**Kick-off: a walking humanoid for our event fleet**

We hire out attractions for trade fairs and receptions, and we build and repair them ourselves. Clients now ask for a full-size, battery-electric humanoid robot that walks about the stand, greets visitors, gestures and hands things over. We plan 30 a year.

What it must do:

- Stand 1.50 to 1.85 m tall, and be no wider than 550 mm across shoulders and hips. Stands are crowded.
- Weigh 30 kg, so that two people can carry it.
- Walk and turn on level, hard hall floors. Stairs and slopes aren't needed.
- Carry 1 kg in each hand, and reach at least 550 mm from the shoulder.
- Run for six hours on a charge at a mean 80 W. It spends most of the day standing.
- Travel seated, with hips and knees at 90 degrees.

Safety among guests:

- The emergency stop follows ISO 13850, and must not let the robot drop.
- No single broken wearing part in a leg may drop it either.

Upkeep:

- Wearing parts last at least 100 hours of walking.
- A failed joint drive can be exchanged as a unit in our workshop.

It must fit what we own:

- 48 V, 2 A chargers with two-pole GX16 plugs.
- Our transport frame, from which it hangs on two 6 mm ropes.

It works indoors, dry, at 10 to 30 °C.

The aim is a build cost of 60,000 euros each, including bought parts and labour. At 30 a year there is little volume over which to spread tooling. Suppliers and processes are open.

**Design reasoning**

**1. What the joints must hold**

I plan with 34.5 kg, the sum of my link estimates, although the brief asks for 30. Each leg is 8.1 kg and each arm 3.1 kg.

- Hip roll, on one leg: 26.4 kg hangs 0.16 m from the axis, so 26.4 × 9.81 × 0.16 = 41 N m. A kilogram in each hand makes it 44.
- Knee, on one leg and bent 30 degrees: 33 kg × 9.81 × 0.092 m = 30 N m. Crouched to 90 degrees on both legs, each knee holds 31.5 × 9.81 × 0.25 / 2 = 39 N m.
- Ankle, with all weight at the toe: 338 N × 0.14 m = 47 N m.
- Shoulder, arm stretched out: 3.1 kg at about 0.2 m and 1 kg at 0.555 m give 11.5 N m.

**2. Five axes in a leg, not six**

Hip roll, yaw and pitch, knee and ankle pitch are enough to walk and turn on level floors. An ankle roll axis would add a drive or a second tendon to each slim ankle, for slopes that nobody asks for. Sideways balance is left to the hips. With five axes in each arm, a waist and two in the neck, there are 23 axes, plus a grip in each hand.

**3. Keeping heavy drives out of the lower leg**

A drive at the ankle is the simple layout. Its bought parts alone weigh 0.61 kg, and 705 mm below the hip they add 0.30 kg m² to every swing. In the thigh, 125 mm below the hip, they add 0.01. The knee drive moves up to the hip axis, facing the pitch drive. The hips are then 427 mm wide.

The torque has to travel down:

- A push rod loses leverage. Over 110 degrees of knee travel its arm falls to cos 55° = 57%.
- A rope on round wheels keeps its arm, so I use steel tendons.

The knee's runs 1:1 on 76 mm wheels. The ankle's passes over a relay pulley on the knee pin and ends on a 61 mm pulley. Bending the knee therefore moves the ankle too, and software removes that share.

**4. A broken rope must not drop the robot**

One 3.5 mm rope has the metal of two 2.5 mm ropes, but bends harder (D/d 22 against 30 on 76 mm) and has no reserve. Each tendon is two 2.5 mm ropes side by side, of 4.8 kN each.

- The knee's peak pull is 2 × 87 / 0.076 = 2.3 kN. The upper ankle tendon's is 2.5 kN, which one rope holds 1.9 times over.
- Turnbuckles set each run to 0.6 kN. Both runs stay taut up to 2 × 600 × 0.038 = 46 N m at the knee, above its rating.
- Encoders on the knee and ankle pivots are compared with those in the drives. Half a degree of play makes the controller seat the robot.

**5. Three drive sizes for 19 joints**

Nineteen complete actuators would be the dearest item, so we build the drives round bought frameless motors, planetary gears and crossed roller bearings. Large is 94 × 61.5 mm, medium 80 × 56.5, small 58 × 59.5. Wrists and neck take four bought hollow-shaft servos; cables pass through three of them.

Torque is motor × ratio × 0.9; wrist and neck have the bought servo's own rating:

| Axis | Needs, N m | Rated / peak |
|---|---|---|
| Hip roll, 36:1 | 41 to 44 | 45 / 90 |
| Hip pitch, 25:1 | 17 (30-degree bow on both legs: 18.3 kg at about 0.37 m) | 31 / 87 |
| Knee, 25:1 | 30; 39 crouched | 31 / 87 |
| Ankle, 50:1 × 61/78 | 47 at the toe | 26 / 73 |
| Hip yaw, waist, 36:1 | turning only | 24 / 68 |
| Shoulder pitch, 36:1 | 11.5 | 24 / 68 |
| Shoulder roll, 36:1 | 11.5 | 13 / 38 |
| Arm twist, elbow, 36:1 | about 5 | 13 / 38 |
| Wrist, neck | under 1 | 2.5 / 7 |
| Grip | 1 | 1.1 / 3.2 |

At 25:1 the hip roll drive would be rated 31 N m and fail. A deep crouch and a stand on the toes draw on peak torque, so they have to be brief. Each encoder reads its output through the hollow sun gear, so these joints need no homing.

**6. A frame that carries the moments**

- Each hip cradle hangs between the roll drive's bearing and a 6902 in front, 118 mm apart. The pitch drive's 87 N m becomes 740 N at each.
- The thigh is a milled channel 92 mm deep, closed by a plate, with a 6002 on each side of the knee.
- The relay's two tendons lie 6 mm apart and tilt it with 2.5 kN × 6 mm = 15 N m, so it runs on a double-row 3806.
- The torso is two 3 mm plates, 84 mm apart, with zigzag braces. A milled box would waste most of its block. The battery and electronics fit on and between the plates.
- Frames are 7075 aluminium. Pivot pins are 42CrMo4.

**7. Hands and skin without moulds**

One servo winds a cord that turns four fingers on a common shaft. Crossed cords curl their middle joints; the thumb is fixed. Covers, hands, drive caps and battery seats come to 44 printed shapes. A mould for each can't be paid back at 30 robots a year.

**8. Power, cables and stopping**

A 48 V, 10.5 Ah pack gives 504 Wh. One chain of supply and CAN runs from drive to drive down each limb, held by clips and ties near the joints, and with its own fuse.

Brakes in ten leg joints would add mass. Instead the stop loop makes the drives crouch the robot, and timers cut their supply 2.5 s later. That isn't enough, as the check below shows.

**Making**

- Turned 7075: drive cases, housings, end bells, wheels. Seats that must run true are cut in one chucking.
- Milled 7075: hips, thighs, shins, shoulders, arm spars. Pockets have rounded corners for the cutter. Thigh frame, thigh plate and shin frame have threads both fore and aft, so one piece serves either leg.
- Laser-cut 7075: torso plates, braces, foot plates; threads follow in a jig. The sensor bracket is folded from 2 mm 5052.
- Turned steel: pins and washers. Sawn bar: knuckle and encoder shafts.
- Nylon powder printing in PA12: covers with 1.8 to 2 mm walls, split in halves to close over the wiring.
- Soles are cut from rubber sheet.
- Bought: motors, gears, bearings, ropes, servos, battery, computers, lidar, camera.

**Assembly and service**

1. Build and test each drive aside.
2. Fit waist drive, inertial sensor and hip beam to the pelvis.
3. Hang each hip, then the thigh frame with its ankle drive.
4. Pin foot to shin and shin to thigh, laying the tendon stops while the wheels are open. Close the thigh, reeve and tension the ropes.
5. Build the torso, head and arms.
6. Plug the harnesses, then close the covers.

Ropes are inspected and oiled every 50 hours of walking. The lower ankle's are renewed after 150 hours, the others after 300. The battery comes out once the rear covers and the back plate are off.

**Check against the brief**

- Height: met, 1,665 mm, between 1,500 and 1,850. Width: met, 480 mm at the shoulders and 427 at the hips. The changes below widen the hips, where 550 − 427 = 123 mm are left. The controller holds the hands clear of the hip drives, so they stand out further.
- Mass 30 kg: missed, about 34.5. The changes below add more, so the hip roll and knee torques have to be worked out again. Would you accept that, if two people can still carry it?
- Walking and turning on level floors: to be tested.
- Payload: to be tested. The arms hold it, but the hip roll drive has no margin, and on one leg bent 30 degrees the knee needs 35 × 9.81 × 0.092 = 32 N m, above its rated 31. Loaded, the robot has to walk with straighter knees, or the knee drives need the hip roll's 36:1 gears. A loaded arm stretched away from the standing leg draws on the hip roll drive's peak torque.
- Reach: met, 650 mm to the fingertips and 255 + 220 + 80 = 555 to the middle of a held object, against 550.
- Six hours at 80 W: 504 / 80 = 6.3 h, to be tested. Walking shortens it, and so does holding the locks open: six hours leave only 504 / 6 − 80 = 4 W for all ten. Locks that take more need a larger pack.
- Seated travel: the joints allow it, with 120 degrees at the hip and 110 at the knee. To be tested, as the robot then rests on its printed thigh covers.
- Emergency stop: missed. The cover is white, so a 40 mm yellow plate under the 30 mm button gives it the background that ISO 13850 asks for. But without brakes, the crouched robot can still sink or topple when its supply is cut, and a sudden loss of all power drops it. It needs on each leg drive's output a lock that springs shut when the supply is cut and can be freed by hand. A reserve battery must carry the drives, their relays and the motion computer through the crouch.
- No drop from one broken part: missed for the gears, and for the turnbuckles and swaged stops, which both ropes of a tendon share. One broken rope is held by calculation, to be tested. Each rope needs its own stops and turnbuckles, so wheels and thigh get wider, and the relay's bearing has to take more tilt than 15 N m. The locks must also shut when a broken gear parts a motor from its output; whether they catch the robot in mid-step has to be tested on its lifting ropes.
- 100 hours of walking: to be tested on a rig.
- Exchange of drives: met, once the link beyond is off. For hip pitch, knee and ankle drives the thigh has to be opened and its tendons taken off; for shoulder pitch drives the back plate comes off too.
- Charger: met, if it charges to the pack's 54.6 V; can you confirm that? Lifting: met, with 13 mm eyes, as even all 338 N on one of them give only 338 / (13 × 8) = 3.3 MPa, though the cover leaves the 6 mm rope only 8 mm on one side.
- 10 to 30 °C: to be tested; there are no fans.
- 60,000 euros: not costed; parts and labour have to be priced before release. Three drive sizes, shared leg frames, laser-cut plates and printed covers serve it.

Other weak spots:

- The hip bracket's web sees an estimated 135 MPa in walking. Smooth 7075-T6 endures about 160, but the web has a pocket, corners and a threaded hole. Its fatigue there has to be worked out, and the 8 mm web thickened if it falls short.
- The arm twist bearing bears about 57 N m of tilt, and a blocked hand can put about 61 on it. That is too much: the shoulder pitch drive's peak torque has to be limited, or a larger bearing fitted.
- The fuses don't let all drives give rated power at once. The motion computer has to share out each leg's 15 A, and walking tests must show that this is enough.

The model that follows doesn't have the locks, the reserve battery or the separate stops and turnbuckles yet, and can't be released without them. The locks' torque, width and power draw, the reserve battery's size, and the wider wheels and thigh have to be worked out first.

design.py (build123d, millimetres) builds the pieces and their assembly, and ends with product, the parts list, where each made piece names the folder of its shop programs. Its other words: bodies: what moves as one, the first standing still; joins: how the copies of a body hold; joints: a tree, each at 0 in the pose drawn; couples: gears, screws, belts and cables; cables: drawn only; order: each copy with the way it comes from, and how far; show: about six seconds of the product at work; yearly: how many are made in a year; spec: the ratings, loads, sizes and flows of such a product; drives: what moves each axis; tools: tool points with their payload; balances: it walks, flies, swims or balances; harnesses: wires and cables with their ends, holds and runs, cut to length. Part 1 of 5:

FILE: design.py
"""Slender full-size humanoid with tendon-driven knees and ankles: 23 axes and two grips."""
import copy
import functools
import math
from collections import defaultdict
from typing import NamedTuple

from build123d import *


# ---------------------------------------------------------------- skeleton
# The robot faces -y and its left side is +x. Limbs are laid out for the left side, hanging straight.
ANKLE_Z, SHIN, THIGH = 47, 355, 350
KNEE_Z = ANKLE_Z + SHIN
HIP_Z = KNEE_Z + THIGH
LEG_X, LEG_Y = 132, -25  # line through hip pitch, knee and ankle
HIP_X, YAW_Y, ROLL_Z = 125, 20, 875  # where the hip's roll and yaw axes cross
SHOULDER_X, SHOULDER_Z = 198, 1330
UPPER_ARM, FOREARM = 255, 220
TWIST_DROP = 115  # shoulder to the seam of the upper arm
ELBOW_LEAD = 12  # the elbow's axis stands ahead of both arm links, so that they fold closer
NECK_Z = 1435
KNUCKLE = 92  # wrist to the knuckle shaft

# Degrees from the straight, hanging stance: (left, right).
STANCE = {
    "hip roll": (0.5, 0), "hip yaw": (0, 0), "hip pitch": (3, 0), "knee": (9, 0), "ankle": (6, 0),
    "shoulder pitch": (31, 10), "shoulder roll": (49, 62), "arm twist": (65, 68), "elbow": (101, 85),
    "wrist": (-20, 105), "grip": (10, 10), "waist": (0, 0), "neck yaw": (0, 0), "neck pitch": (0, 0),
}
# The controller narrows these where links would meet: a leg swings 15 degrees inward to the standing leg and 37 to the pelvis,
# and a hanging hand meets the hip. Each range here is the joint's own
RANGE = {
    "hip roll": (-45, 45), "hip yaw": (-45, 45), "hip pitch": (-57, 120), "knee": (0, 110), "ankle": (-45, 45),
    "shoulder pitch": (-50, 180), "shoulder roll": (0, 90), "arm twist": (-90, 90), "elbow": (0, 140),
    "wrist": (-180, 180), "grip": (0, 85), "waist": (-90, 90), "neck yaw": (-90, 90), "neck pitch": (-45, 45),
}

# ---------------------------------------------------------------- skin
# Rows: z, x from and to, y from and to, fullness (2 an ellipse, 4 nearly square); about each limb link's upper joint, the head's about the neck, chest and collar from the floor.
WALL, BODY_WALL, SEAM = 1.8, 2, 0.5
LAND = 1  # where a cut runs out aslant through a wall, its edge is left so thick
THIGH_ROWS = ((-349, -37, 36, -45, 45, 3.4), (-275, -47, 44, -52, 51, 3.2), (-170, -69, 52, -59, 60, 3.3),
              (-125, -72.5, 54, -61, 62, 3.4), (-70, -70, 56, -60, 62, 3.3), (-12, -65, 56, -54, 58, 3.2))
SHIN_ROWS = ((-322, -22, 23, -36, 36, 2.8), (-298, -21, 23, -37, 37, 2.8), (-205, -26, 30, -40, 41, 2.6), (-100, -35, 36, -43.5, 51, 2.6),
             (-50, -37, 37, -44.5, 50, 3), (-1, -37, 36, -45, 45, 3.4))
CHEST_ROWS = ((958, -56, 56, -58, 72, 3), (985, -86, 86, -80, 84, 3), (1028, -122, 122, -100, 96, 3),
              (1130, -139, 139, -110, 102, 3), (1230, -150, 150, -114, 104, 3), (1290, -147, 147, -112, 101, 3.1),
              (1350, -141, 141, -94, 88, 3.2), (1385, -135, 135, -68, 66, 3.2), (1402, -122, 122, -42, 42, 3.2))
COLLAR_ROWS = ((1345, -88, 88, -72, 72, 2.6), (1385, -76, 76, -60, 60, 2.4), (1405, -61, 61, -53, 53, 2.2), (1422, -46, 46, -48, 48, 2))
HEAD_ROWS = ((-13, -39.5, 39.5, -39.5, 39.5, 2), (6, -42, 42, -42, 42, 2), (38, -56, 56, -62, 54, 2.4), (80, -71, 71, -78, 68, 2.6),
             (130, -80, 80, -86, 79, 2.6), (170, -80, 80, -87, 80, 2.6), (203, -71, 71, -84, 72, 2.8),
             (222, -59, 59, -78, 58, 3.2), (230, -46, 46, -62, 42, 3.2))
SHOULDER_ROWS = ((-114, -39, 39, -40, 39, 2.3), (-85, -41, 41, -43, 43, 2.6), (-45, -42, 42, -44, 44, 2.8), (0, -42, 42, -44, 44, 3),
                 (22, -35, 35, -42, 42, 3), (35, -23, 23, -39, 39, 3), (41, -9, 9, -28, 28, 2.6))
ARM_ROWS = ((-128, -34, 33, -36, 29, 3.2), (-95, -36, 35, -36, 33, 2.9), (-50, -38, 38, -39, 37, 2.5), (-1, -39, 39, -40, 39, 2.3))
FOREARM_ROWS = ((-219, -20, 20, -10, 34, 2.3), (-170, -26, 26, -15, 39, 2.3), (-115, -33, 33, -21, 45, 2.5),
                (-65, -37, 37, -24, 48, 2.8), (-12, -35, 38, -23, 43, 3.3))
PALM_ROWS = ((-99, -10, 10, -44, 44, 5), (-80, -14, 14, -45, 45, 5), (-45, -16, 16, -42, 42, 4.5), (-18, -17, 17, -32, 31, 3), (-1, -17, 17, -21, 21, 2.4))


# ---------------------------------------------------------------- modelling features
X, Y, Z = Vector(1, 0, 0), Vector(0, 1, 0), Vector(0, 0, 1)
CUT, KEEP = Mode.SUBTRACT, Mode.INTERSECT


def at_x(x):
    """Sketch plane with (y, z) as its axes; it extrudes toward +x."""
    return Plane.YZ.offset(x)


def at_y(y):
    """Sketch plane with (x, z) as its axes; it extrudes toward -y."""
    return Plane.XZ.offset(-y)


def at_z(z):
    return Plane.XY.offset(z)


def spot(origin, z_dir=Z, x_dir=None):
    return Plane(origin=origin, z_dir=z_dir, x_dir=x_dir).location


def polar(radius, angle):
    return radius * math.cos(math.radians(angle)), radius * math.sin(math.radians(angle))


def ring_of(diameter, count, start=0.0):
    return [polar(diameter / 2, start + 360 * k / count) for k in range(count)]


def block(xs, ys, zs):
    return Solid.make_box(xs[1] - xs[0], ys[1] - ys[0], zs[1] - zs[0], Plane((xs[0], ys[0], zs[0])))


def rod(d, start, way, length):
    return Solid.make_cylinder(d / 2, length, Plane(origin=start, z_dir=way))


def outline(*points, radius=0, mode=Mode.ADD):
    """A polygon in the open sketch, with rounded corners if a radius is given."""
    area = sum(a[0] * b[1] - a[1] * b[0] for a, b in zip(points, points[1:] + points[:1]))
    face = Face(Wire.make_polygon(points if area > 0 else points[::-1]))
    add(face.fillet_2d(radius, face.vertices()) if radius else face, mode=mode)


def both_sides(*points):
    """An outline that is symmetric about its upright axis, from its right half."""
    return (*points, *((-u, v) for u, v in points[::-1] if u))


def half_section(points):
    """The sketch of a round piece, from (radius, z) corners."""
    with BuildSketch(Plane.XZ) as sketch:
        outline(*points)
    return sketch.sketch


def section(z, x0, x1, y0, y1, n):
    """A closed superellipse at height z."""
    points = []
    for k in range(24):
        c, s = polar(1, 37.5 + 15 * k)
        r = (abs(c) ** n + abs(s) ** n) ** (-1 / n)
        points.append(Vector((x0 + x1 + (x1 - x0) * r * c) / 2, (y0 + y1 + (y1 - y0) * r * s) / 2, z))
    return Wire([Edge.make_spline(points, periodic=True, parameters=list(range(25)))])


def even(rows, count=14):
    """Rows at even steps, on curves that pass through the given ones and never overshoot them."""
    steps = [math.hypot(b[0] - a[0], max(abs(v - u) for u, v in zip(a[1:5], b[1:5]))) for a, b in zip(rows, rows[1:])]
    rates = [[(v - u) / h for u, v in zip(a, b)] for a, b, h in zip(rows, rows[1:], steps)]
    slopes = [rates[0], *([2 * p * q / (p + q) if p * q > 0 else 0 for p, q in zip(a, b)] for a, b in zip(rates, rates[1:])), rates[-1]]
    out = []
    for i in range(count):
        s, k = i * sum(steps) / (count - 1), 0
        while k < len(steps) - 1 and s > steps[k]:
            s, k = s - steps[k], k + 1
        t, h = s / steps[k], steps[k]
        out.append([(1 + 2 * t) * (1 - t) ** 2 * a + t * (1 - t) ** 2 * h * p + t * t * (3 - 2 * t) * b + t * t * (t - 1) * h * q
                    for a, b, p, q in zip(rows[k], rows[k + 1], slopes[k], slopes[k + 1])])
    return out


@functools.cache
def skin(rows, wall=0.0, closed_top=False):
    """A smooth solid through the rows; with a wall, the room inside it, which runs past its open ends."""
    rows = even(rows)
    if wall:
        near = [(rows[max(k - 1, 0)], rows[min(k + 1, len(rows) - 1)]) for k in range(len(rows))]
        rows = [[r[0], *(r[i] + wall * math.hypot(1, (b[i] - a[i]) / (b[0] - a[0])) * (1 if i % 2 else -1) for i in range(1, 5)), r[5]]
                for r, (a, b) in zip(rows, near)]
        rows[0][0] -= 0.2
        rows[-1][0] += 0.2
    solid = Solid.make_loft([section(*r) for r in rows])
    return solid.cut(block((-300, 300), (-300, 300), (rows[-1][0] - wall - 0.2, 2000))) if closed_top else solid


def rounded(sketch, radius):
    """Rounds every sharp corner of the open sketch."""
    corners = []
    for vertex in sketch.vertices():
        ways = [e.tangent_at(k) for e in sketch.edges() for k in (0, 1) if (e.position_at(k) - Vector(vertex)).length < 1e-5]
        if abs(ways[0].dot(ways[1])) < 0.999:
            corners.append(vertex)
    fillet(corners, radius)


def disc(d, centre=(0, 0), mode=Mode.ADD):
    with Locations(centre):
        Circle(d / 2, mode=mode)


def touch(point, radius, side, centre=(0, 0)):
    """Where a line from the point touches a circle; side 1 is anticlockwise from the point."""
    u, v = point[0] - centre[0], point[1] - centre[1]
    a, b = polar(radius, math.degrees(math.atan2(v, u) + side * math.acos(radius / math.hypot(u, v))))
    return centre[0] + a, centre[1] + b


def lug(radius, *corners, centre=(0, 0)):
    """A round eye whose flanks run out to the corners, which are listed anticlockwise."""
    first, last = touch(corners[0], radius, -1, centre), touch(corners[-1], radius, 1, centre)
    way = Vector(last) - Vector(corners[-1])
    path = [first, *corners, last]
    add(Face(Wire([*(Edge.make_line(a, b) for a, b in zip(path, path[1:])), Edge.make_tangent_arc(last, way, first)])))


def prism(plane, depth, *points, radius=0):
    with BuildPart() as tool:
        with BuildSketch(plane):
            outline(*points, radius=radius)
        extrude(amount=depth)
    return tool.part


@functools.cache
def turned(*points):
    with BuildPart() as piece:
        revolve(half_section(points), Axis.Z)
    return piece.part


def sleeve(bore, outer, z0, z1, edge=0.3):
    r, big = bore / 2, outer / 2
    return turned((r + edge, z0), (big - edge, z0), (big, z0 + edge), (big, z1 - edge), (big - edge, z1), (r + edge, z1), (r, z1 - edge), (r, z0 + edge))


def other_hand(piece):
    with BuildPart() as right:
        add(piece)
        mirror(about=Plane.YZ, mode=Mode.REPLACE)
    return right.part


def cut_at(tool, points, way=Z):
    add([spot(p, way) * tool for p in points], mode=CUT)


def bore(d, depth, at, way):
    """A flat-bottomed seat with a lead-in."""
    cut_at(turned((0, 0), (d / 2 + LEAD_IN, 0), (d / 2, LEAD_IN), (d / 2, depth), (0, depth)), [at], way)


def drilled(d, depth, points, way):
    cut_at(turned((0, 0), (d / 2, 0), (d / 2, depth), (0, depth + 0.3 * d)), points, way)


# ---------------------------------------------------------------- screws, pins and ball bearings
LEAD_IN = 0.4
EDGE_BREAK = 0.3  # chamfer on the edges of hip beam, thigh frame, thigh plate and shin frame, which are too long to tumble; not drawn
SLIP, TIGHT, SNUG = 0.02, 0.02, 0.01
PITCH = {2: 0.4, 2.5: 0.45, 3: 0.5, 4: 0.7, 5: 0.8, 6: 1}
CLEARANCE = {2: 2.2, 2.2: 2.6, 2.5: 2.7, 2.9: 3.4, 3: 3.4, 4: 4.5, 5: 5.5, 6: 6.6}
COARSE = {3: 3.6}  # ISO 273 coarse, for printed holes that stand far apart
CAP, SUNK, BUTTON, TAPPING = "ISO4762", "ISO10642", "ISO7380", "TAPPING"
HEADS = {(CAP, 2): (3.8, 2), (CAP, 2.5): (4.5, 2.5), (CAP, 3): (5.5, 3), (CAP, 4): (7, 4), (CAP, 5): (8.5, 5),
         (SUNK, 3): (6.72, 1.86), (SUNK, 4): (8.96, 2.48), (SUNK, 5): (11.2, 3.1), (BUTTON, 3): (5.7, 1.65), (BUTTON, 4): (7.6, 2.2),
         (TAPPING, 2.2): (4.2, 1.8), (TAPPING, 2.9): (5.5, 2.4)}
DOWEL, DOWEL_LENGTH = 3, 8
CLIP_REACH, CLIP_W, CLIP_T, CLIP_POST, SHORT_POST = 7, 8, 1, 50, 15
LEG_BUNDLE, SERVO_BUNDLE, STRAP_W, STRAP_T = 6.4, 4, 4.8, 1.2
BEARINGS = {"6801": (12, 21, 5), "F6901": (12, 24, 6), "6902": (15, 28, 7), "6002": (15, 32, 9), "3806": (30, 42, 10)}
FLANGE_D, FLANGE_T = 26.5, 1.5  # of the F6901


class Screws(NamedTuple):
    """A pattern of screws: where their heads bear, the way they point, and the thickness that they clamp."""
    kind: str
    m: float
    length: float
    points: list
    way: Vector
    grip: float

    def moved(self, place):
        return self._replace(points=[(place * Pos(p)).position for p in self.points], way=(place * Pos(self.way)).position - place.position)


def clearance_holes(screws, recess=0.0, series=CLEARANCE):
    """Through holes, countersunk where the screws are, and counterbored so far above the heads."""
    r, head = series[screws.m] / 2, HEADS[screws.kind, screws.m][0] / 2
    top = [(0, 0), (head, 0), (r, head - r)] if screws.kind == SUNK else [(0, 0), (r, 0)]
    if recess:
        top = [(0, -recess), (head + 0.3, -recess), (head + 0.3, 0), (r, 0)]
    cut_at(turned(*top, (r, screws.grip), (0, screws.grip)), screws.points, screws.way)


def tapped_holes(screws, through=0.0):
    """Threads for the screws; for tapping screws, their pilot holes."""
    r, face = screws.m / 2, screws.grip
    if screws.kind == TAPPING:
        shape = [(0.76 * r, face), (0.76 * r, screws.length + 1), (0, screws.length + 1)]
    elif through:
        shape = [(r, face), (r, face + through), (0, face + through)]
    else:
        pitch = PITCH[screws.m]
        core, end = r - pitch / 2, screws.length + 2 * pitch
        shape = [(r, face), (r, end), (core, end), (core, end + 2 * pitch), (0, end + 2 * pitch + 0.6 * core)]
    cut_at(turned((0, face), *shape), screws.points, screws.way)


def dowel_holes(points, way, depth=DOWEL_LENGTH / 2 + 1, d=DOWEL + SLIP):
    drilled(d, depth, points, way)


def posts(screws, d, behind=0.0, ahead=0.0):
    """Bosses round the screws, behind and ahead of the face where the two pieces meet."""
    return [rod(d, Vector(p) + screws.way * (screws.grip - behind), screws.way, behind + ahead) for p in screws.points]


@functools.cache
def make_screw(kind, m, length):
    r, (head, high) = m / 2, HEADS[kind, m]
    top = {CAP: [(r, 0), (head / 2, 0), (head / 2, 0.9 * high), (0.46 * head, high), (0, high)],
           SUNK: [(r, -high), (head / 2, 0), (0, 0)],
           BUTTON: [(r, 0), (head / 2, 0), (head / 2, 0.25 * high), (0.27 * head, high), (0, high)],
           TAPPING: [(r, 0), (head / 2, 0), (head / 2, 0.55 * high), (head / 3, high), (0, high)]}[kind]
    tip = [(0.2 * r, -length), (r, 0.8 * m - length)] if kind == TAPPING else [(0.8 * r, -length), (r, 0.1 * m - length)]
    with BuildPart() as screw:
        revolve(half_section([(0, -length), *tip, *top]), Axis.Z)
        with BuildSketch(at_z(top[-1][1])):
            RegularPolygon((0.4 if kind == CAP else 0.31) * m, 6, major_radius=False)
        extrude(amount=-0.55 * high, mode=CUT)
    return screw.part


class Clip(NamedTuple):
    """A screwed P-clip: the cable's size, and the place of the screw; the cable runs along y, beside it."""
    d: int
    seat: Location

    screw = property(lambda clip: Screws(BUTTON, 3, 6, [(0, 0, 2 * CLIP_T)], -Z, 2 * CLIP_T).moved(clip.seat))
    stud = property(lambda clip: clip.screw._replace(length=8))  # of a post, in a blind hole


def make_clip(d):
    with BuildPart() as clip:
        with BuildSketch(Plane.XZ):
            outline((-4, 0), (CLIP_REACH, 0), (CLIP_REACH, 2 * CLIP_T), (-4, 2 * CLIP_T))
            disc(d + 2 * CLIP_T, (CLIP_REACH, d / 2 + CLIP_T))
            disc(d, (CLIP_REACH, d / 2 + CLIP_T), CUT)
        extrude(amount=CLIP_W / 2, both=True)
        clearance_holes(Clip(d, Location()).screw)
    return clip.part


def strap_eye(d):
    """Size and place of the cable that is tied to a drive."""
    bundle = SERVO_BUNDLE if d is SERVO else LEG_BUNDLE
    return bundle, ((d.outer + bundle) / 2 + STRAP_T, 0)


def make_strap(d):
    """One loop goes round a drive's housing, the other round its cable."""
    bundle, centre = strap_eye(d)
    with BuildPart() as strap:
        with BuildSketch():
            for wall, mode in ((STRAP_T, Mode.ADD), (0, CUT)):
                disc(d.outer + 2 * wall, mode=mode)
                disc(bundle + 2 * wall, centre, mode)
        extrude(amount=STRAP_W / 2, both=True)
    return strap.part


def fore_and_aft(screws):
    """At both edges, so that one piece serves either leg."""
    return screws._replace(points=[(x, side, z) for x, y, z in screws.points for side in {round(y), -round(y)}])


def mirrored_too(screws):
    return screws._replace(points=[(s * x, y, z) for x, y, z in screws.points for s in (1, -1)])


def make_dowel():
    r, length = DOWEL / 2, DOWEL_LENGTH
    return turned((0, 0), (r - 0.3, 0), (r, 0.3), (r, length - 0.3), (r - 0.3, length), (0, length))


def make_bearing_ring(number, inner):
    d, outer, width = BEARINGS[number]
    land = d + 0.32 * (outer - d)
    if inner:
        return sleeve(d, land, 0, width, 0.2)
    with BuildPart() as ring:
        add(sleeve(land + 0.4, outer, 0, width))
        if number.startswith("F"):
            add(sleeve(land + 0.4, FLANGE_D, 0, FLANGE_T))
    return ring.part


# ---------------------------------------------------------------- joint drives
# A drive's z runs from its mounting face back to its cap; its two sockets point along x.
class Interface(NamedTuple):
    """What a drive shows to its two links."""
    spigot: float  # pilot of the housing
    carrier: float  # pilot of the output, and bore of the output bearing
    hub: float  # outside of the link's hub
    bearing: float  # outside of the output bearing
    circle: float  # output screws
    count: int
    m: float


class Drive(NamedTuple):
    name: str
    face: Interface
    outer: float
    circle: float  # mounting screws
    count: int
    m: float
    stator: float = 0  # frameless motor: outside, stack length, end windings, stator bore, rotor bore, bare rim
    stack: float = 0
    winding: float = 0
    gap: float = 0
    rotor: float = 0
    rim: float = 0
    ring: float = 0  # ring gear of the last planetary stage: outside and width
    ring_width: float = 0
    gears: str = ""  # name of the reducer, and the ratios of its stages
    stages: tuple = ()
    torque: tuple = ()  # the motor's rated N m, and the peak that its driver allows
    rpm: int = 0

    ratio = property(lambda d: round(math.prod(d.stages)))
    flange_circle = property(lambda d: (d.ring + d.outer) / 2)
    dowel_angle = property(lambda d: 90 / d.count)
    ring_end = property(lambda d: RING_START + d.ring_width)
    stack_start = property(lambda d: d.ring_end + 1 + d.winding)
    stack_end = property(lambda d: d.stack_start + d.stack)
    bell = property(lambda d: d.stack_end + d.winding + 1)  # inner face of the end bell
    web = property(lambda d: d.bell - 11.5)  # front of the rotor hub's web
    magnet = property(lambda d: d.bell + MAGNET_LIFT)  # its underside
    board = property(lambda d: d.bell + BOARD_LIFT)
    length = property(lambda d: d.bell + 15.5)


WIDE_FACE, SLIM_FACE, SERVO_FACE = Interface(64, 50, 55, 66, 36, 6, 5), Interface(40, 25, 30, 41, 16, 4, 4), Interface(28, 21, 24, 0, 15, 4, 3)
LARGE = Drive("Large", WIDE_FACE, 94, 80, 8, 4, 85, 13, 5.5, 63, 51, 2.2, 78, 10, "Large", (5, 5), (1.4, 3.9), 2400)
MEDIUM = Drive("Medium", WIDE_FACE, 80, 72, 6, 3, 70, 10, 5, 51, 40, 2, 66.5, 9, "Medium", (6, 6), (0.75, 2.1), 3500)
# The five planets of the small output stage bear 1270 MPa on their flanks at peak torque, and 740 at the rating.
SMALL = Drive("Small", SLIM_FACE, 58, 49, 6, 3, 50, 14, 4, 35, 26, 1.6, 45, 10, "Small", (3, 3, 4), (0.42, 1.2), 3800)
HIP_ROLL = LARGE._replace(gears="Hip roll", stages=(6, 6), torque=(1.4, 2.8))  # its driver stops at the 90 N m that the leg's bearings are sized for
ANKLE = MEDIUM._replace(gears="Ankle", stages=(3.125, 4, 4))
SERVO = Drive("Servo", SERVO_FACE, 42, 36, 4, 3)  # bought hollow-shaft actuator of wrists and neck
SERVO_LENGTH, SERVO_BORE, SERVO_SOCKET = 45, 9, 12
LIP, ROLLER_WIDTH, SPIGOT_HEIGHT = 2, 8, 2
RING_START = LIP + ROLLER_WIDTH
FLANGE_START, FLANGE_END, CLAMP_GAP = RING_START + 1, RING_START + 2.5, 0.1  # the ring gear's flange stands clear of the case, so that it clamps the bearing
DOWEL_SLOT = (3.7, 3.1)  # in the ring gear's flange: along the radius, and across it
OUTPUT_DOWEL_DEPTH = 4.5  # this dowel slips in and is bonded with retaining compound, as a press would load the gears
AIR_GAP, BOND, SLOTS = 0.6, 0.04, 18
SUN_SHAFT, SUN_HEXAGON, SUN_PLAY, SUN_BORE = 6, 5, 0.12, 2.6
# A thin shaft brings the output's angle through the sun to the encoder, so that there are no turns to count.
# The magnet stands 3 clear of the bearings' steel, and gives 55 mT at the chip, 45 at the least when hot; the chip takes 35 to 70.
MAGNET_D, MAGNET_H, MAGNET_LIFT = 6, 2.5, 0.3
ENCODER_SHAFT, ENCODER_SHAFT_LENGTH, CUP_D, CUP_FLOOR, CUP_RIM, CUP_PLAY = 2, 34, 7.6, 3.5, 2, 0.5
GEAR_EFFICIENCY = 0.9
COOLING_GROOVES = [(MEDIUM.outer - 3, 3, 22.5 + 4.6 * k) for k in range(3)]  # round the medium stator: middle diameter, width, z
BELL_STEP, BELL_BACK, BOARD_LIFT = 1, 2.5, 5  # from the bell's inner face to the housing's end, to its own back and to the board
BOARD_D, BOARD_FLAT, BOARD_T = 52, 21, 1.6  # the sockets' mouths lie on the two flats
BOARD_POSTS, POST_D = ((-15.5, 14), (15.5, -14), (15.5, 14), (-15.5, -14)), 5  # two for the board's screws, two for the cap's
PHASE_PADS = [polar(22, 90 + 20 * k) for k in (-1, 0, 1)]
SENSOR_PADS = [[polar(21.5, 270 + 27.5 * s + 5 * k) for k in (-1, 0, 1)] for s in (-1, 1)]  # three Hall sensors; their supply and the thermistor
PHASE_WIRE, SENSOR_WIRE, LEAD_PLAY = 1.4, 0.5, 0.3
STATOR_LEADS = [(pad, PHASE_WIRE) for pad in PHASE_PADS] + [(pad, SENSOR_WIRE) for row in SENSOR_PADS for pad in row]
HEAT_PAD = ((-12, 12), (8.5, 18.5), (0, BOARD_LIFT - BELL_BACK))  # between the transistors and the bell: 1.7 K/W
BUS = ("+48V", "GND", "CANH", "CANL")  # pins 1 to 4 of every drive socket
SPUR = ("+48V_SPUR", *BUS[1:])  # and of one that lies behind its board's own fuse
PIVOT_PINS = ("+3V3_PIVOTS", "KNEE", "GND", "+3V3_PIVOTS", "ANKLE", "GND")
# Holes of an XT30PW (2+2) socket: behind its mouth, across it, diameter; the four pins, then its two lugs.
SOCKET_HOLES = ((13, -5, 1.9), (13, 0, 1.9), (13, 3.5, 1), (13, 5.7, 1), (3, -8.3, 1), (3, 8.3, 1))
PEG_HOLE, PEG_BACK, PEG_SPAN = 3, 4.6, {4: 4.7, 6: 10.7}  # pegs of Micro-Fit 43650 sockets, from the mouth, by number of pins
PLUG_WIDTH, PLUG_HEIGHT = 21, 5.2  # room for an XT30 (2+2) socket and its plug
CAP_T, CAP_BAR, CAP_PORT = 1.2, 8, 11  # the port takes the plug of a leg's pivot encoders
OUTPUT_GRIP, HUB_BORE = 5, 20


def mount_screws(d, plate):
    length = {THIN_PLATE: 10, PLATE: 12 if d.m == 4 else 14, THICK_PLATE: 16 if d.m == 4 else 14}[plate]
    return Screws(SUNK, d.m, length, [(x, y, -plate) for x, y in ring_of(d.circle, d.count, 180 / d.count)], Z, plate)


def output_screws(d, grip=OUTPUT_GRIP):
    f = d.face
    length = next(size for size in (12, 16, 20, 25) if size >= grip + 1.2 * f.m)
    return Screws(CAP, f.m, length, [(x, y, -grip) for x, y in ring_of(f.circle, f.count, 180 / f.count)], Z, grip)


def case_screws(d):
    """They draw case, output bearing, ring gear and motor housing together."""
    m, bite = (3, 5) if d.m == 4 else (2.5, 4)
    return Screws(CAP, m, 12, [(x, y, FLANGE_END + bite - 12) for x, y in ring_of(d.flange_circle, d.count)], Z, 12 - bite)


def case_dowels(d, z):
    return [(x, y, z) for x, y in ring_of(d.flange_circle, 2, d.dowel_angle)]


def bell_screws(d):
    points = [(x, y, d.bell + BELL_BACK) for x, y in ring_of((d.outer + d.stator) / 2, 4, 45)]
    return Screws(CAP, 2 if d is SMALL else 2.5, 6, points, -Z, BELL_BACK - BELL_STEP)


def board_screws(d):
    return Screws(CAP, 2, 6, [(x, y, d.board + BOARD_T) for x, y in BOARD_POSTS[:2]], -Z, BOARD_T)


def cap_screws(d):
    return Screws(CAP, 2, 8, [(x, y, d.board + BOARD_T + 2) for x, y in BOARD_POSTS[2:]], -Z, BOARD_T + 2)


def drive_seat(d, seat, plate):
    """The pilot recess, the way for the hub and the screw holes of a plate that carries a drive."""
    r, way, deep = (d.face.spigot + SLIP) / 2, d.face.hub / 2 + 1, SPIGOT_HEIGHT + 0.2
    add(seat * turned((0, 0), (r + LEAD_IN, 0), (r, -LEAD_IN), (r, -deep), (way, -deep), (way, -plate), (0, -plate)), mode=CUT)
    clearance_holes(mount_screws(d, plate).moved(seat))


def hub(d, seat, height):
    """The boss by which a link reaches through the drive's plate and clamps the output bearing."""
    add(seat * rod(d.face.hub, (0, 0, -height), Z, height + LIP))


def hub_holes(d, seat, recess=0.0, grip=OUTPUT_GRIP):
    """Pilot recess, screw holes and dowel hole of a hub."""
    inward = (seat * Pos(-Z)).position - seat.position
    bore(d.face.carrier + SLIP, LIP, (seat * Pos(0, 0, LIP)).position, inward)
    clearance_holes(output_screws(d, grip).moved(seat), recess)
    dowel_holes([(seat * Pos(d.face.circle / 2, 0, 0)).position], inward)


def bearing_case(d):
    """The front of a drive. With the case screws out it comes off with bearing and reducer, and the motor stays whole."""
    f, big, end = d.face, d.outer / 2, FLANGE_START - CLAMP_GAP
    lip, race = f.bearing / 2 - 2.5, (f.bearing - SNUG) / 2
    with BuildPart() as case:
        revolve(half_section([
            (lip, -SPIGOT_HEIGHT), (f.spigot / 2 - LEAD_IN, -SPIGOT_HEIGHT), (f.spigot / 2, LEAD_IN - SPIGOT_HEIGHT), (f.spigot / 2, 0),
            (big - LEAD_IN, 0), (big, LEAD_IN), (big, end), (race + 0.3, end), (race, end - 0.3), (race, LIP), (lip, LIP)]), Axis.Z)
        tapped_holes(mount_screws(d, PLATE), through=end)
        clearance_holes(case_screws(d), recess=FLANGE_END - case_screws(d).grip)
        dowel_holes(case_dowels(d, end), -Z, end, DOWEL - SNUG)
    return case.part


def drive_housing(d, grooves=()):
    """The ring gear slides in at its front; stator and end bell go in from the back, into seats that are bored in the same chucking."""
    big, end = d.outer / 2, d.bell + BELL_STEP
    ring, coil, stack = (d.ring + SLIP) / 2, d.stator / 2 - d.rim + 0.8, (d.stator + BOND) / 2
    with BuildPart() as housing:
        revolve(half_section([
            (ring + LEAD_IN, FLANGE_END), (big, FLANGE_END), (big, end), (stack + LEAD_IN, end), (stack, end - LEAD_IN), (stack, d.stack_start),
            (coil, d.stack_start), (coil, d.ring_end + 1), (ring, d.ring_end), (ring, FLANGE_END + LEAD_IN)]), Axis.Z)
        for groove in grooves:
            rope_groove(*groove)
        tapped_holes(case_screws(d))
        tapped_holes(bell_screws(d))
    return housing.part


def output_bearing_ring(face, inner):
    """A ring of the crossed roller bearing, with its vee raceway."""
    pitch, middle = (face.carrier + face.bearing) / 4, LIP + ROLLER_WIDTH / 2
    seat, out = (face.carrier / 2, -1) if inner else (face.bearing / 2, 1)
    land = pitch + 0.2 * out
    return turned((seat - 0.3 * out, LIP), (seat, LIP + 0.3), (seat, RING_START - 0.3), (seat - 0.3 * out, RING_START), (land, RING_START),
                  (land, middle + 1.8), (pitch + 2 * out, middle), (land, middle - 1.8), (land, LIP))


def reducer_ring(d):
    """Ring gears of all planetary stages; only the last lies outside the rotor. Its pilot alone centres it.
    Friction under the case screws takes its torque, backed by two dowels in radial slots."""
    big, nose, pilot, flange = d.ring / 2, d.rotor / 2 - 2.5, d.face.bearing / 2 - SLIP, d.outer / 2
    with BuildPart() as ring:
        revolve(half_section([(pilot - 2.5, RING_START), (pilot, RING_START), (pilot, FLANGE_START), (flange, FLANGE_START), (flange, FLANGE_END),
                              (big, FLANGE_END), (big, d.ring_end - 0.3), (big - 0.3, d.ring_end), (nose, d.ring_end), (nose, d.web - 1),
                              (SUN_SHAFT / 2 + 0.1, d.web - 1), (SUN_SHAFT / 2 + 0.1, d.web - 2), (nose - 2, d.web - 2), (nose - 2, d.ring_end - 1),
                              (big - 2.5, d.ring_end - 1), (big - 2.5, FLANGE_START + 0.7), (pilot - 2.5, FLANGE_START + 0.7)]), Axis.Z)
        clearance_holes(case_screws(d))
        with BuildSketch(at_z(FLANGE_START)), PolarLocations(d.flange_circle / 2, 2, d.dowel_angle):
            SlotOverall(*DOWEL_SLOT)
        extrude(amount=FLANGE_END - FLANGE_START, mode=CUT)
    return ring.part


def reducer_carrier(d):
    """The output flange, with the room that the planets sweep."""
    r, nose, room = d.face.carrier / 2, d.rotor / 2 - 4.8, d.ring / 2 - 2.8
    with BuildPart() as carrier:
        revolve(half_section([(0, 0), (r - LEAD_IN, 0), (r, LEAD_IN), (r, LIP), (r + SNUG / 2, LIP + 0.3), (r + SNUG / 2, RING_START),
                              (r + 2.5, RING_START), (r + 2.5, FLANGE_START + 1), (room, FLANGE_START + 1),
                              (room, d.ring_end - 1.3), (nose, d.ring_end - 1.3), (nose, d.web - 2.3), (3.8, d.web - 2.3), (3.8, d.ring_end), (0, d.ring_end)]), Axis.Z)
        tapped_holes(output_screws(d), through=9)
        add(rod(DOWEL + BOND, (d.face.circle / 2, 0, 0), Z, OUTPUT_DOWEL_DEPTH), mode=CUT)
        add(rod(ENCODER_SHAFT + SLIP, (0, 0, d.magnet), -Z, ENCODER_SHAFT_LENGTH), mode=CUT)
        add(rod(ENCODER_SHAFT - 0.5, (0, 0, 0), Z, d.ring_end), mode=CUT)  # a punch frees the encoder shaft before the gearhead comes off
    return carrier.part


def reducer_sun(d):
    """It floats between the planets; its hexagon slides into the rotor hub."""
    r, start, shoulder = SUN_SHAFT / 2, d.ring_end + 0.2, d.web - 0.5
    with BuildPart() as sun:
        revolve(half_section([(0, start), (3.5, start), (3.5, d.web - 2.2), (r, d.web - 2.2), (r, shoulder), (0, shoulder)]), Axis.Z)
        with BuildSketch(at_z(shoulder)):
            RegularPolygon((SUN_HEXAGON - SUN_PLAY) / 2, 6, major_radius=False)
        extrude(amount=8)
        chamfer(sun.edges().group_by(Axis.Z)[-1], LEAD_IN)
        add(rod(SUN_BORE, (0, 0, 0), Z, d.bell), mode=CUT)
    return sun.part


def motor_stator(d):
    big, small, coil, inside = d.stator / 2, d.gap / 2, d.stator / 2 - d.rim, d.gap / 2 + 1.3
    front, back, level = d.stack_start - d.winding, d.stack_end + d.winding, d.bell - 2.2
    with BuildPart() as stator:
        revolve(half_section([(small, d.stack_start), (inside, d.stack_start), (inside, front), (coil - 1, front), (coil, front + 1), (coil, d.stack_start),
                              (big, d.stack_start), (big, d.stack_end), (coil, d.stack_end), (coil, back), (inside, back), (inside, d.stack_end),
                              (small, d.stack_end)]), Axis.Z)
        with Locations((0, 0, back)), PolarLocations((coil + inside) / 2, SLOTS):
            Box(coil - inside + 2, 1, 1.5 * d.winding, mode=CUT)  # between the coils
        for place, wire in STATOR_LEADS:  # the leads of phases and sensors rise through the bell into the board
            pad = Vector(place)
            add(rod(wire, pad + Z * level, Z, d.board + BOARD_T + 1 - level))
            if pad.length < inside:
                add(rod(wire + 0.4, pad * 0.95 + Z * level, pad, inside - pad.length + 3))
    return stator.part


def motor_rotor(d):
    return sleeve(d.rotor, d.gap - 2 * AIR_GAP, d.stack_start - 2, d.stack_end + 2)


def rotor_hub(d):
    """A cup that carries the magnet ring; its spindle takes the sun gear's hexagon in front, and runs round the encoder's magnet behind."""
    seat, shaft, front = (d.rotor - BOND) / 2, (BEARINGS["6801"][0] + SNUG / 2) / 2, d.stack_start - 3
    back, end, pocket, floor = d.web + 2, d.bell + 2, CUP_D / 2 + CUP_PLAY, d.magnet - CUP_FLOOR - CUP_PLAY
    with BuildPart() as cup:
        revolve(half_section([(seat - 1.5, front), (seat + 1.5, front), (seat + 1.5, front + 1), (seat, front + 1), (seat, back - LEAD_IN), (seat - LEAD_IN, back),
                              (7, back), (7, back + 0.8), (shaft, back + 0.8), (shaft, end - LEAD_IN), (shaft - LEAD_IN, end), (pocket, end),
                              (pocket, floor), (0, floor), (0, d.web), (seat - 1.5, d.web)]), Axis.Z)
        with BuildSketch(at_z(d.web)):
            RegularPolygon(SUN_HEXAGON / 2, 6, major_radius=False)
        extrude(amount=end - d.web, mode=CUT)
    return cup.part


def rotor_bearing_z(d):
    return d.web + 2.8


def end_bell(d):
    """Closes the housing; carries the rotor's two bearings in front and the driver board behind.
    An anvil reaches their inner rings through its middle while the rotor is pressed in."""
    _, outer, width = BEARINGS["6801"]
    seat, pilot, mouth = (outer - SNUG) / 2, (d.stator + BOND - SLIP) / 2, rotor_bearing_z(d)
    with BuildPart() as bell:
        revolve(half_section([(seat + LEAD_IN, mouth), (12.2, mouth), (12.2, d.bell), (pilot - 0.3, d.bell), (pilot, d.bell + 0.3), (pilot, d.bell + BELL_STEP),
                              (d.outer / 2, d.bell + BELL_STEP), (d.outer / 2, d.bell + BELL_BACK), (8.5, d.bell + BELL_BACK), (8.5, mouth + 2 * width),
                              (seat, mouth + 2 * width), (seat, mouth + LEAD_IN)]), Axis.Z)
        with BuildSketch(at_z(d.bell + BELL_BACK)), Locations(*BOARD_POSTS):
            Circle(POST_D / 2)
        extrude(amount=d.board - d.bell - BELL_BACK)
        for screws in (board_screws(d), cap_screws(d)):
            tapped_holes(screws, through=BOARD_LIFT)
        clearance_holes(bell_screws(d))
        for size, pads in ((2.8, PHASE_PADS), (4.8, [row[1] for row in SENSOR_PADS])):
            drilled(size, BELL_BACK + 1, [(x, y, d.bell + BELL_BACK) for x, y in pads], -Z)
    return bell.part


def drive_cap(d):
    """Covers the board, and stands clear of the bell's screws; a plug goes in at each side, and the bar between its two slots takes a cable tie."""
    big, foot, room, top = d.outer / 2, d.bell + BELL_BACK, BOARD_D / 2 + 0.7, d.length
    head, high = HEADS[bell_screws(d)[:2]]
    with BuildPart() as cap:
        revolve(half_section([(max(room, big - 5), foot), (big, foot), (big, foot + 1.5), (room + 2.3, top - 1), (room + 1.3, top), (0, top), (0, top - CAP_T),
                              (room, top - CAP_T)]), Axis.Z)
        add([rod(6.4, (x, y, top), -Z, top - d.board - BOARD_T) for x, y, _ in cap_screws(d).points])
        for s in (1, -1):
            add(block(sorted((s * BOARD_FLAT, s * big)), (-PLUG_WIDTH / 2, PLUG_WIDTH / 2), (d.board, top - CAP_T)), mode=CUT)
            add(block(sorted((s * CAP_BAR / 2, s * 1.5 * CAP_BAR)), (-CAP_BAR / 2, CAP_BAR / 2), (d.board, top)), mode=CUT)
        if d is MEDIUM:
            add(block((-CAP_PORT / 2, CAP_PORT / 2), (-big, -BOARD_FLAT), (d.board + 1, top - 2 * CAP_T)), mode=CUT)
        add([rod(head + 0.8, at, Z, high + 0.4 if d is SMALL else top - foot) for at in bell_screws(d).points], mode=CUT)
        clearance_holes(cap_screws(d), recess=8)
    return cap.part


def socket_holes(mouth, facing):
    """The holes of a bus socket in the open sketch, from the middle of its mouth and the angle that this faces."""
    for back, across, d in SOCKET_HOLES:
        disc(d, Vector(mouth) + Vector(-back, across).rotate(Axis.Z, facing), CUT)


def make_driver_board():
    with BuildPart() as board:
        with BuildSketch():
            Circle(BOARD_D / 2)
            Rectangle(2 * BOARD_FLAT, BOARD_D, mode=KEEP)
            with Locations(*BOARD_POSTS):
                Circle(CLEARANCE[2] / 2, mode=CUT)
            for pad, wire in STATOR_LEADS:
                disc(wire + LEAD_PLAY, pad, CUT)
            for facing in (180, 0):
                socket_holes(polar(BOARD_FLAT, facing), facing)
        extrude(amount=BOARD_T)
    return board.part


def make_fused_driver_board():
    return make_driver_board()


def make_heat_pad():
    with BuildPart() as pad:
        add(block(*HEAT_PAD))
    return pad.part


def make_encoder_magnet():
    return turned((0, 0), (MAGNET_D / 2, 0), (MAGNET_D / 2, MAGNET_H), (0, MAGNET_H))


def make_magnet_cup():
    big, hole, pocket = CUP_D / 2, (ENCODER_SHAFT + SLIP) / 2, (MAGNET_D + 0.05) / 2
    return turned((hole, -CUP_FLOOR), (big - LEAD_IN, -CUP_FLOOR), (big, LEAD_IN - CUP_FLOOR), (big, CUP_RIM), (pocket, CUP_RIM), (pocket, 0), (hole, 0))


def make_encoder_shaft():
    with BuildPart() as shaft:
        Cylinder(ENCODER_SHAFT / 2, ENCODER_SHAFT_LENGTH, align=(Align.CENTER, Align.CENTER, Align.MAX))
    return shaft.part


def make_servo_case():
    f, big = SERVO.face, SERVO.outer / 2
    with BuildPart() as case:
        revolve(half_section([(f.hub / 2 + 0.5, -SPIGOT_HEIGHT), (f.spigot / 2 - LEAD_IN, -SPIGOT_HEIGHT), (f.spigot / 2, LEAD_IN - SPIGOT_HEIGHT), (f.spigot / 2, 0),
                              (big, 0), (big, SERVO_LENGTH - 2), (big - 2, SERVO_LENGTH), (SERVO_BORE / 2 + 1.05, SERVO_LENGTH), (SERVO_BORE / 2 + 1.05, 12.1),
                              (f.carrier / 2 + 0.05, 12.1), (f.carrier / 2 + 0.05, LIP + 0.5), (f.hub / 2 + 0.5, LIP + 0.5)]), Axis.Z)
        tapped_holes(mount_screws(SERVO, 8), through=8)
    return case.part


def make_servo_output():
    r, way = SERVO.face.carrier / 2, SERVO_BORE / 2
    with BuildPart() as output:
        revolve(half_section([(way, 0), (r - LEAD_IN, 0), (r, LEAD_IN), (r, 12), (way + 1, 12), (way + 1, SERVO_LENGTH), (way, SERVO_LENGTH)]), Axis.Z)
        tapped_holes(output_screws(SERVO), through=9)
        add(rod(DOWEL + BOND, (SERVO.face.circle / 2, 0, 0), Z, OUTPUT_DOWEL_DEPTH), mode=CUT)
    return output.part


def make_large_bearing_case():
    return bearing_case(LARGE)


def make_large_housing():
    return drive_housing(LARGE)


def make_large_reducer_ring():
    return reducer_ring(LARGE)


def make_large_reducer_carrier():
    return reducer_carrier(LARGE)


def make_large_reducer_sun():
    return reducer_sun(LARGE)


def make_large_stator():
    return motor_stator(LARGE)


def make_large_rotor():
    return motor_rotor(LARGE)


def make_large_rotor_hub():
    return rotor_hub(LARGE)


def make_large_end_bell():
    return end_bell(LARGE)


def make_large_cap():
    return drive_cap(LARGE)


def make_medium_bearing_case():
    return bearing_case(MEDIUM)


def make_medium_housing():
    return drive_housing(MEDIUM, COOLING_GROOVES)


def make_medium_reducer_ring():
    return reducer_ring(MEDIUM)


def make_medium_reducer_carrier():
    return reducer_carrier(MEDIUM)


def make_medium_reducer_sun():
    return reducer_sun(MEDIUM)


def make_medium_stator():
    return motor_stator(MEDIUM)


def make_medium_rotor():
    return motor_rotor(MEDIUM)


def make_medium_rotor_hub():
    return rotor_hub(MEDIUM)


def make_medium_end_bell():
    return end_bell(MEDIUM)


def make_medium_cap():
    return drive_cap(MEDIUM)


def make_small_bearing_case():
    return bearing_case(SMALL)


def make_small_housing():
    return drive_housing(SMALL)


def make_small_reducer_ring():
    return reducer_ring(SMALL)


def make_small_reducer_carrier():
    return reducer_carrier(SMALL)


def make_small_reducer_sun():
    return reducer_sun(SMALL)


def make_small_stator():
    return motor_stator(SMALL)


def make_small_rotor():
    return motor_rotor(SMALL)


def make_small_rotor_hub():
    return rotor_hub(SMALL)


def make_small_end_bell():
    return end_bell(SMALL)


def make_small_cap():
    return drive_cap(SMALL)


# ---------------------------------------------------------------- pelvis; origin on the waist axis, level with the hip roll axes
PELVIS_HALF, PELVIS_FRONT, PELVIS_BACK, PELVIS_LOW, PELVIS_TOP = 58, -30, 71, -20, 37
THIN_PLATE, PLATE, THICK_PLATE = 5, 6, 8
STAY_T, STAY_EYE, STAY_POCKET, HIP_RING_D, HIP_RING_T = 9, 37, 6, 50, 3
COLUMN_D, COLUMN_H = 76, 55
COLUMN_BORE, COLUMN_WALL, COLUMN_POCKET = 58, 3, 42  # its wall is milled thin between the screws
WAIST_SEAT = spot((0, 0, PELVIS_TOP - THIN_PLATE), -Z, X)
ROLL_SEAT = spot((HIP_X, PELVIS_BACK + PLATE, 0), Y, X)
PELVIS_DOWEL, PORT_D, PELVIS_PORT = (50, 8), 16, 4  # the waist drive's cable enters at this height
LEG_CLIP, WAIST_CLIP = (Clip(d, spot((x + CLIP_REACH, PELVIS_BACK + PLATE, 31), Y, -X)) for d, x in ((6, 22), (4, 0)))
BEAM_SCREWS = Screws(CAP, 5, 16, [(s * 50, PELVIS_BACK + PLATE, z) for s in (1, -1) for z in (-11, 27)], -Y, PLATE)
STAY_SCREWS = Screws(CAP, 5, 12, [(50, PELVIS_FRONT - 4, z) for z in (-11, 27)], Y, 4)
HIP_RING_SCREWS = Screws(BUTTON, 3, 8, [(x, y, HIP_RING_T) for x, y in ring_of(40, 6, 30)], -Z, HIP_RING_T)
HIP_RING_SEAT = spot((HIP_X, PELVIS_FRONT - STAY_T, 0), -Y, X)
IMU_SEAT, IMU_SIZE = spot((0, 56, PELVIS_TOP - THIN_PLATE), -Z, X), (36, 22, 12)

IMU_SCREWS = Screws(SUNK, 3, 10, [(s * 13, 0, -THIN_PLATE) for s in (1, -1)], Z, THIN_PLATE)


def make_pelvis():
    """A box, open below, round the waist drive and the inertial sensor."""
    with BuildPart() as pelvis:
        with BuildSketch(at_z(PELVIS_LOW)) as plan:
            outline(*both_sides((PELVIS_HALF, PELVIS_FRONT), (PELVIS_HALF, PELVIS_BACK)))
            Circle(MEDIUM.outer / 2 + 4)
            fillet([v for v in plan.vertices() if abs(v.Y - PELVIS_FRONT) < 0.1 and abs(v.X) < 40], 9)
        extrude(amount=PELVIS_TOP - PELVIS_LOW)
        with BuildSketch(at_z(PELVIS_LOW)) as room:
            lug(MEDIUM.outer / 2 + 1, *both_sides((PELVIS_HALF - 3, 0), (PELVIS_HALF - 3, 42), (36, PELVIS_BACK - 3)))
            rounded(room, 8.5)
        extrude(amount=PELVIS_TOP - THIN_PLATE - PELVIS_LOW, mode=CUT)
        drive_seat(MEDIUM, WAIST_SEAT, THIN_PLATE)
        clearance_holes(IMU_SCREWS.moved(IMU_SEAT))
        tapped_holes(BEAM_SCREWS)
        tapped_holes(mirrored_too(STAY_SCREWS))
        add(rod(PORT_D, (0, PELVIS_BACK, PELVIS_PORT), -Y, 4), mode=CUT)
        for s in (1, -1):
            for y, way in ((PELVIS_FRONT, Y), (PELVIS_BACK, -Y)):
                dowel_holes([(s * PELVIS_DOWEL[0], y, PELVIS_DOWEL[1])], way, d=DOWEL - SNUG)
    return pelvis.part


def make_pelvis_grommet():
    r = PORT_D / 2
    return turned((r - 1.5, -4.5), (r + 2.5, -4.5), (r + 2.5, -3), (r, -3), (r, 0), (r + 2.5, 0), (r + 2.5, 1.5), (r - 1.5, 1.5))


def make_hip_beam():
    """Carries both roll drives behind the pelvis."""
    with BuildPart() as beam:
        with BuildSketch(at_y(PELVIS_BACK + PLATE)) as face:
            outline(*both_sides((HIP_X, PELVIS_LOW), (HIP_X, PELVIS_TOP)))
            for s in (1, -1):
                disc(LARGE.outer, (s * HIP_X, 0))
            rounded(face, 12)
            outline(*both_sides((34, -8), (34, 25)), radius=8, mode=CUT)
        extrude(amount=PLATE)
        for shift in (0, -2 * HIP_X):
            drive_seat(LARGE, Pos(shift, 0, 0) * ROLL_SEAT, PLATE)
        clearance_holes(BEAM_SCREWS)
        for screws in (mirrored_too(LEG_CLIP.screw), WAIST_CLIP.screw):
            tapped_holes(screws, through=PLATE)
        dowel_holes([(s * PELVIS_DOWEL[0], PELVIS_BACK, PELVIS_DOWEL[1]) for s in (1, -1)], Y, PLATE)
    return beam.part


@functools.cache
def make_hip_stay_left():
    """Holds the front bearing of the roll axis."""
    _, outer, width = BEARINGS["6902"]
    with BuildPart() as stay:
        with BuildSketch(at_y(PELVIS_FRONT)) as face:
            outline((42, PELVIS_LOW), (HIP_X, PELVIS_LOW), (HIP_X, PELVIS_TOP - 3), (42, PELVIS_TOP - 3))
            disc(2 * STAY_EYE, (HIP_X, 0))
            rounded(face, 7)
        extrude(amount=STAY_T)
        add(prism(at_y(PELVIS_FRONT - 4), STAY_T, (60, -13), (88, -13), (88, 27), (60, 27), radius=7), mode=CUT)
        with BuildSketch(at_y(PELVIS_FRONT)), Locations((HIP_X, 0)):
            SlotArc(Edge.make_circle(STAY_EYE - 8, start_angle=-110, end_angle=110), 10)  # a pocket in its back
        extrude(amount=STAY_POCKET, mode=CUT)
        bore(outer - SNUG, width, HIP_RING_SEAT.position, Y)
        add(rod(outer - 4, HIP_RING_SEAT.position, Y, STAY_T), mode=CUT)
        tapped_holes(HIP_RING_SCREWS.moved(HIP_RING_SEAT), through=STAY_T)
        clearance_holes(STAY_SCREWS, recess=STAY_T)
        dowel_holes([(PELVIS_DOWEL[0], PELVIS_FRONT, PELVIS_DOWEL[1])], -Y, STAY_T)
    return stay.part


def make_hip_ring():
    with BuildPart() as ring:
        with BuildSketch():
            Circle(HIP_RING_D / 2)
            Circle(12, mode=CUT)
        extrude(amount=HIP_RING_T)
        chamfer(ring.edges().group_by(Axis.Z)[-1], 0.6)
        clearance_holes(HIP_RING_SCREWS)
    return ring.part


COLUMN_SCREWS = Screws(CAP, 4, 12, [(x, y, -COLUMN_H - 5) for x, y in ring_of((COLUMN_D + COLUMN_BORE) / 2, 6, 30)], Z, 5)


def make_waist_column():
    big, small, neck = COLUMN_D / 2, COLUMN_BORE / 2, -THIN_PLATE - 1
    with BuildPart() as column:
        revolve(half_section([(10, LIP), (WIDE_FACE.hub / 2, LIP), (WIDE_FACE.hub / 2, neck), (big - 1, neck), (big, neck - 1), (big, -COLUMN_H),
                              (small, -COLUMN_H), (small, neck - 6), (23.5, neck - 4), (23.5, -OUTPUT_GRIP), (10, -OUTPUT_GRIP)]), Axis.Z)
        with BuildSketch(at_z(-COLUMN_H)) as pocket:
            Circle(big - COLUMN_WALL)
            for x, y, _ in COLUMN_SCREWS.points:
                disc(8.4, (x, y), CUT)
            rounded(pocket, 5.5)
        extrude(amount=COLUMN_POCKET, mode=CUT)
        hub_holes(MEDIUM, Location())
        tapped_holes(COLUMN_SCREWS)
    return column.part


def boxed_unit(size, screws=None, corner=3):
    """The case of a bought unit, standing on z = 0, with the threads that hold it."""
    with BuildPart() as unit:
        with BuildSketch():
            RectangleRounded(size[0], size[1], corner)
        extrude(amount=size[2])
        if screws:
            tapped_holes(screws, through=screws.length - screws.grip + 2)
    return unit.part


def make_inertial_sensor():
    return boxed_unit(IMU_SIZE, IMU_SCREWS)


# ---------------------------------------------------------------- hip cradle; origin where the roll and yaw axes cross
CRADLE_ROOM, CRADLE_HALF, CRADLE_EYE, YAW_DROP = 42, 41, 30, 42
CRADLE_FRONT, CRADLE_BACK = PELVIS_FRONT - YAW_Y + 1, PELVIS_BACK - YAW_Y - 1
YAW_SEAT = spot((0, 0, -YAW_DROP), Z, -X)
ROLL_HUB = spot((0, CRADLE_BACK + 1 + PLATE, 0), Y, Z)
ROLL_COLLAR = STAY_T + 1 - BEARINGS["6902"][2]


def make_hip_cradle():
    """A U that swings on the roll axis with the yaw drive standing in it."""
    low = -YAW_DROP - THIN_PLATE
    with BuildPart() as cradle:
        with BuildSketch(at_y(CRADLE_BACK)):
            lug(CRADLE_EYE, (-CRADLE_HALF, -YAW_DROP), (-CRADLE_HALF, low), (CRADLE_HALF, low), (CRADLE_HALF, -YAW_DROP))
        extrude(amount=CRADLE_BACK - CRADLE_FRONT)
        add(block((-50, 50), (-CRADLE_ROOM, CRADLE_ROOM), (-YAW_DROP, 40)), mode=CUT)
        hub(LARGE, ROLL_HUB, PLATE + 1)
        hub_holes(LARGE, ROLL_HUB, recess=110)  # the counterbores run on through the front cheek, for the driver
        add(ROLL_HUB * rod(HUB_BORE, (0, 0, 0), -Z, 20), mode=CUT)
        drive_seat(MEDIUM, YAW_SEAT, THIN_PLATE)
        bore(BEARINGS["6902"][0] - 2 * TIGHT, 8, (0, CRADLE_FRONT, 0), Y)
    return cradle.part


def make_roll_pin():
    d, _, width = BEARINGS["6902"]
    r, root, tip = d / 2, CRADLE_FRONT + CRADLE_ROOM, ROLL_COLLAR + width + 1
    return turned((0, root), (r - LEAD_IN, root), (r, root + LEAD_IN), (r, 0), (r + 2, 0), (r + 2, ROLL_COLLAR), (r + SNUG / 2, ROLL_COLLAR),
                  (r + SNUG / 2, tip - LEAD_IN), (r - LEAD_IN, tip), (0, tip))


# ---------------------------------------------------------------- hip bracket and thigh; origin on the hip pitch axis
# Planes across the leg, from the inside outward.
WEB_IN, WEB_OUT, CHANNEL_OUT = -11, -6, 15
PITCH_FACE, KNEE_FACE = WEB_IN - 1 - THICK_PLATE, CHANNEL_OUT + THIN_PLATE
CHEEK_IN, CHEEK_T = -25.5, 10.5
CHEEK_OUT = CHANNEL_OUT + CHEEK_T
THIGH_HALF, THIGH_FLANGE, KNEE_EYE = 46, 3, 25
ANKLE_DRIVE_Z, WEB_END = -125, 45 - THIGH
THIGH_RIBS = (-58, -182, WEB_END + 10)
FLANGE_FOOT = WEB_END + 17  # the flanges end above the folded shin's tendon
WEB_SLOTS, WEB_SLOT_W = ((-68, 52), (-171, 28)), 15  # they lighten the web beside its flanges; middle and length
PITCH_HUB, KNEE_HUB, ANKLE_HUB = spot((PITCH_FACE, 0, 0), -X, -Z), spot((KNEE_FACE, 0, 0), X, Z), spot((WEB_IN, 0, ANKLE_DRIVE_Z), -X, Z)
PITCH_SEAT, KNEE_SEAT, ANKLE_SEAT = PITCH_HUB * Rot(0, 0, 90), KNEE_HUB * Rot(0, 0, 45), ANKLE_HUB * Rot(0, 0, 210)  # turned to meet their cables
THIGH_CLIPS = {"thigh": Clip(6, spot((KNEE_FACE, 0, THIGH_RIBS[1]), X, Y)), "hip": Clip(6, spot((KNEE_FACE, 29, THIGH_RIBS[0] - 10), X, Y)),
               "above knee": Clip(3, spot((KNEE_FACE, -CLIP_REACH, THIGH_RIBS[2] + 6), X, Y))}
# The pivot encoders' cables leave the ankle drive together, and the knee's ends on the inner cheek.
ENCODERS_CLIP, CHEEK_CLIP = Clip(6, spot((WEB_IN, 10, THIGH_RIBS[1]), -X, Y)), Clip(3, spot((CHEEK_IN, -CLIP_REACH, THIGH_RIBS[2]), -X, Y))
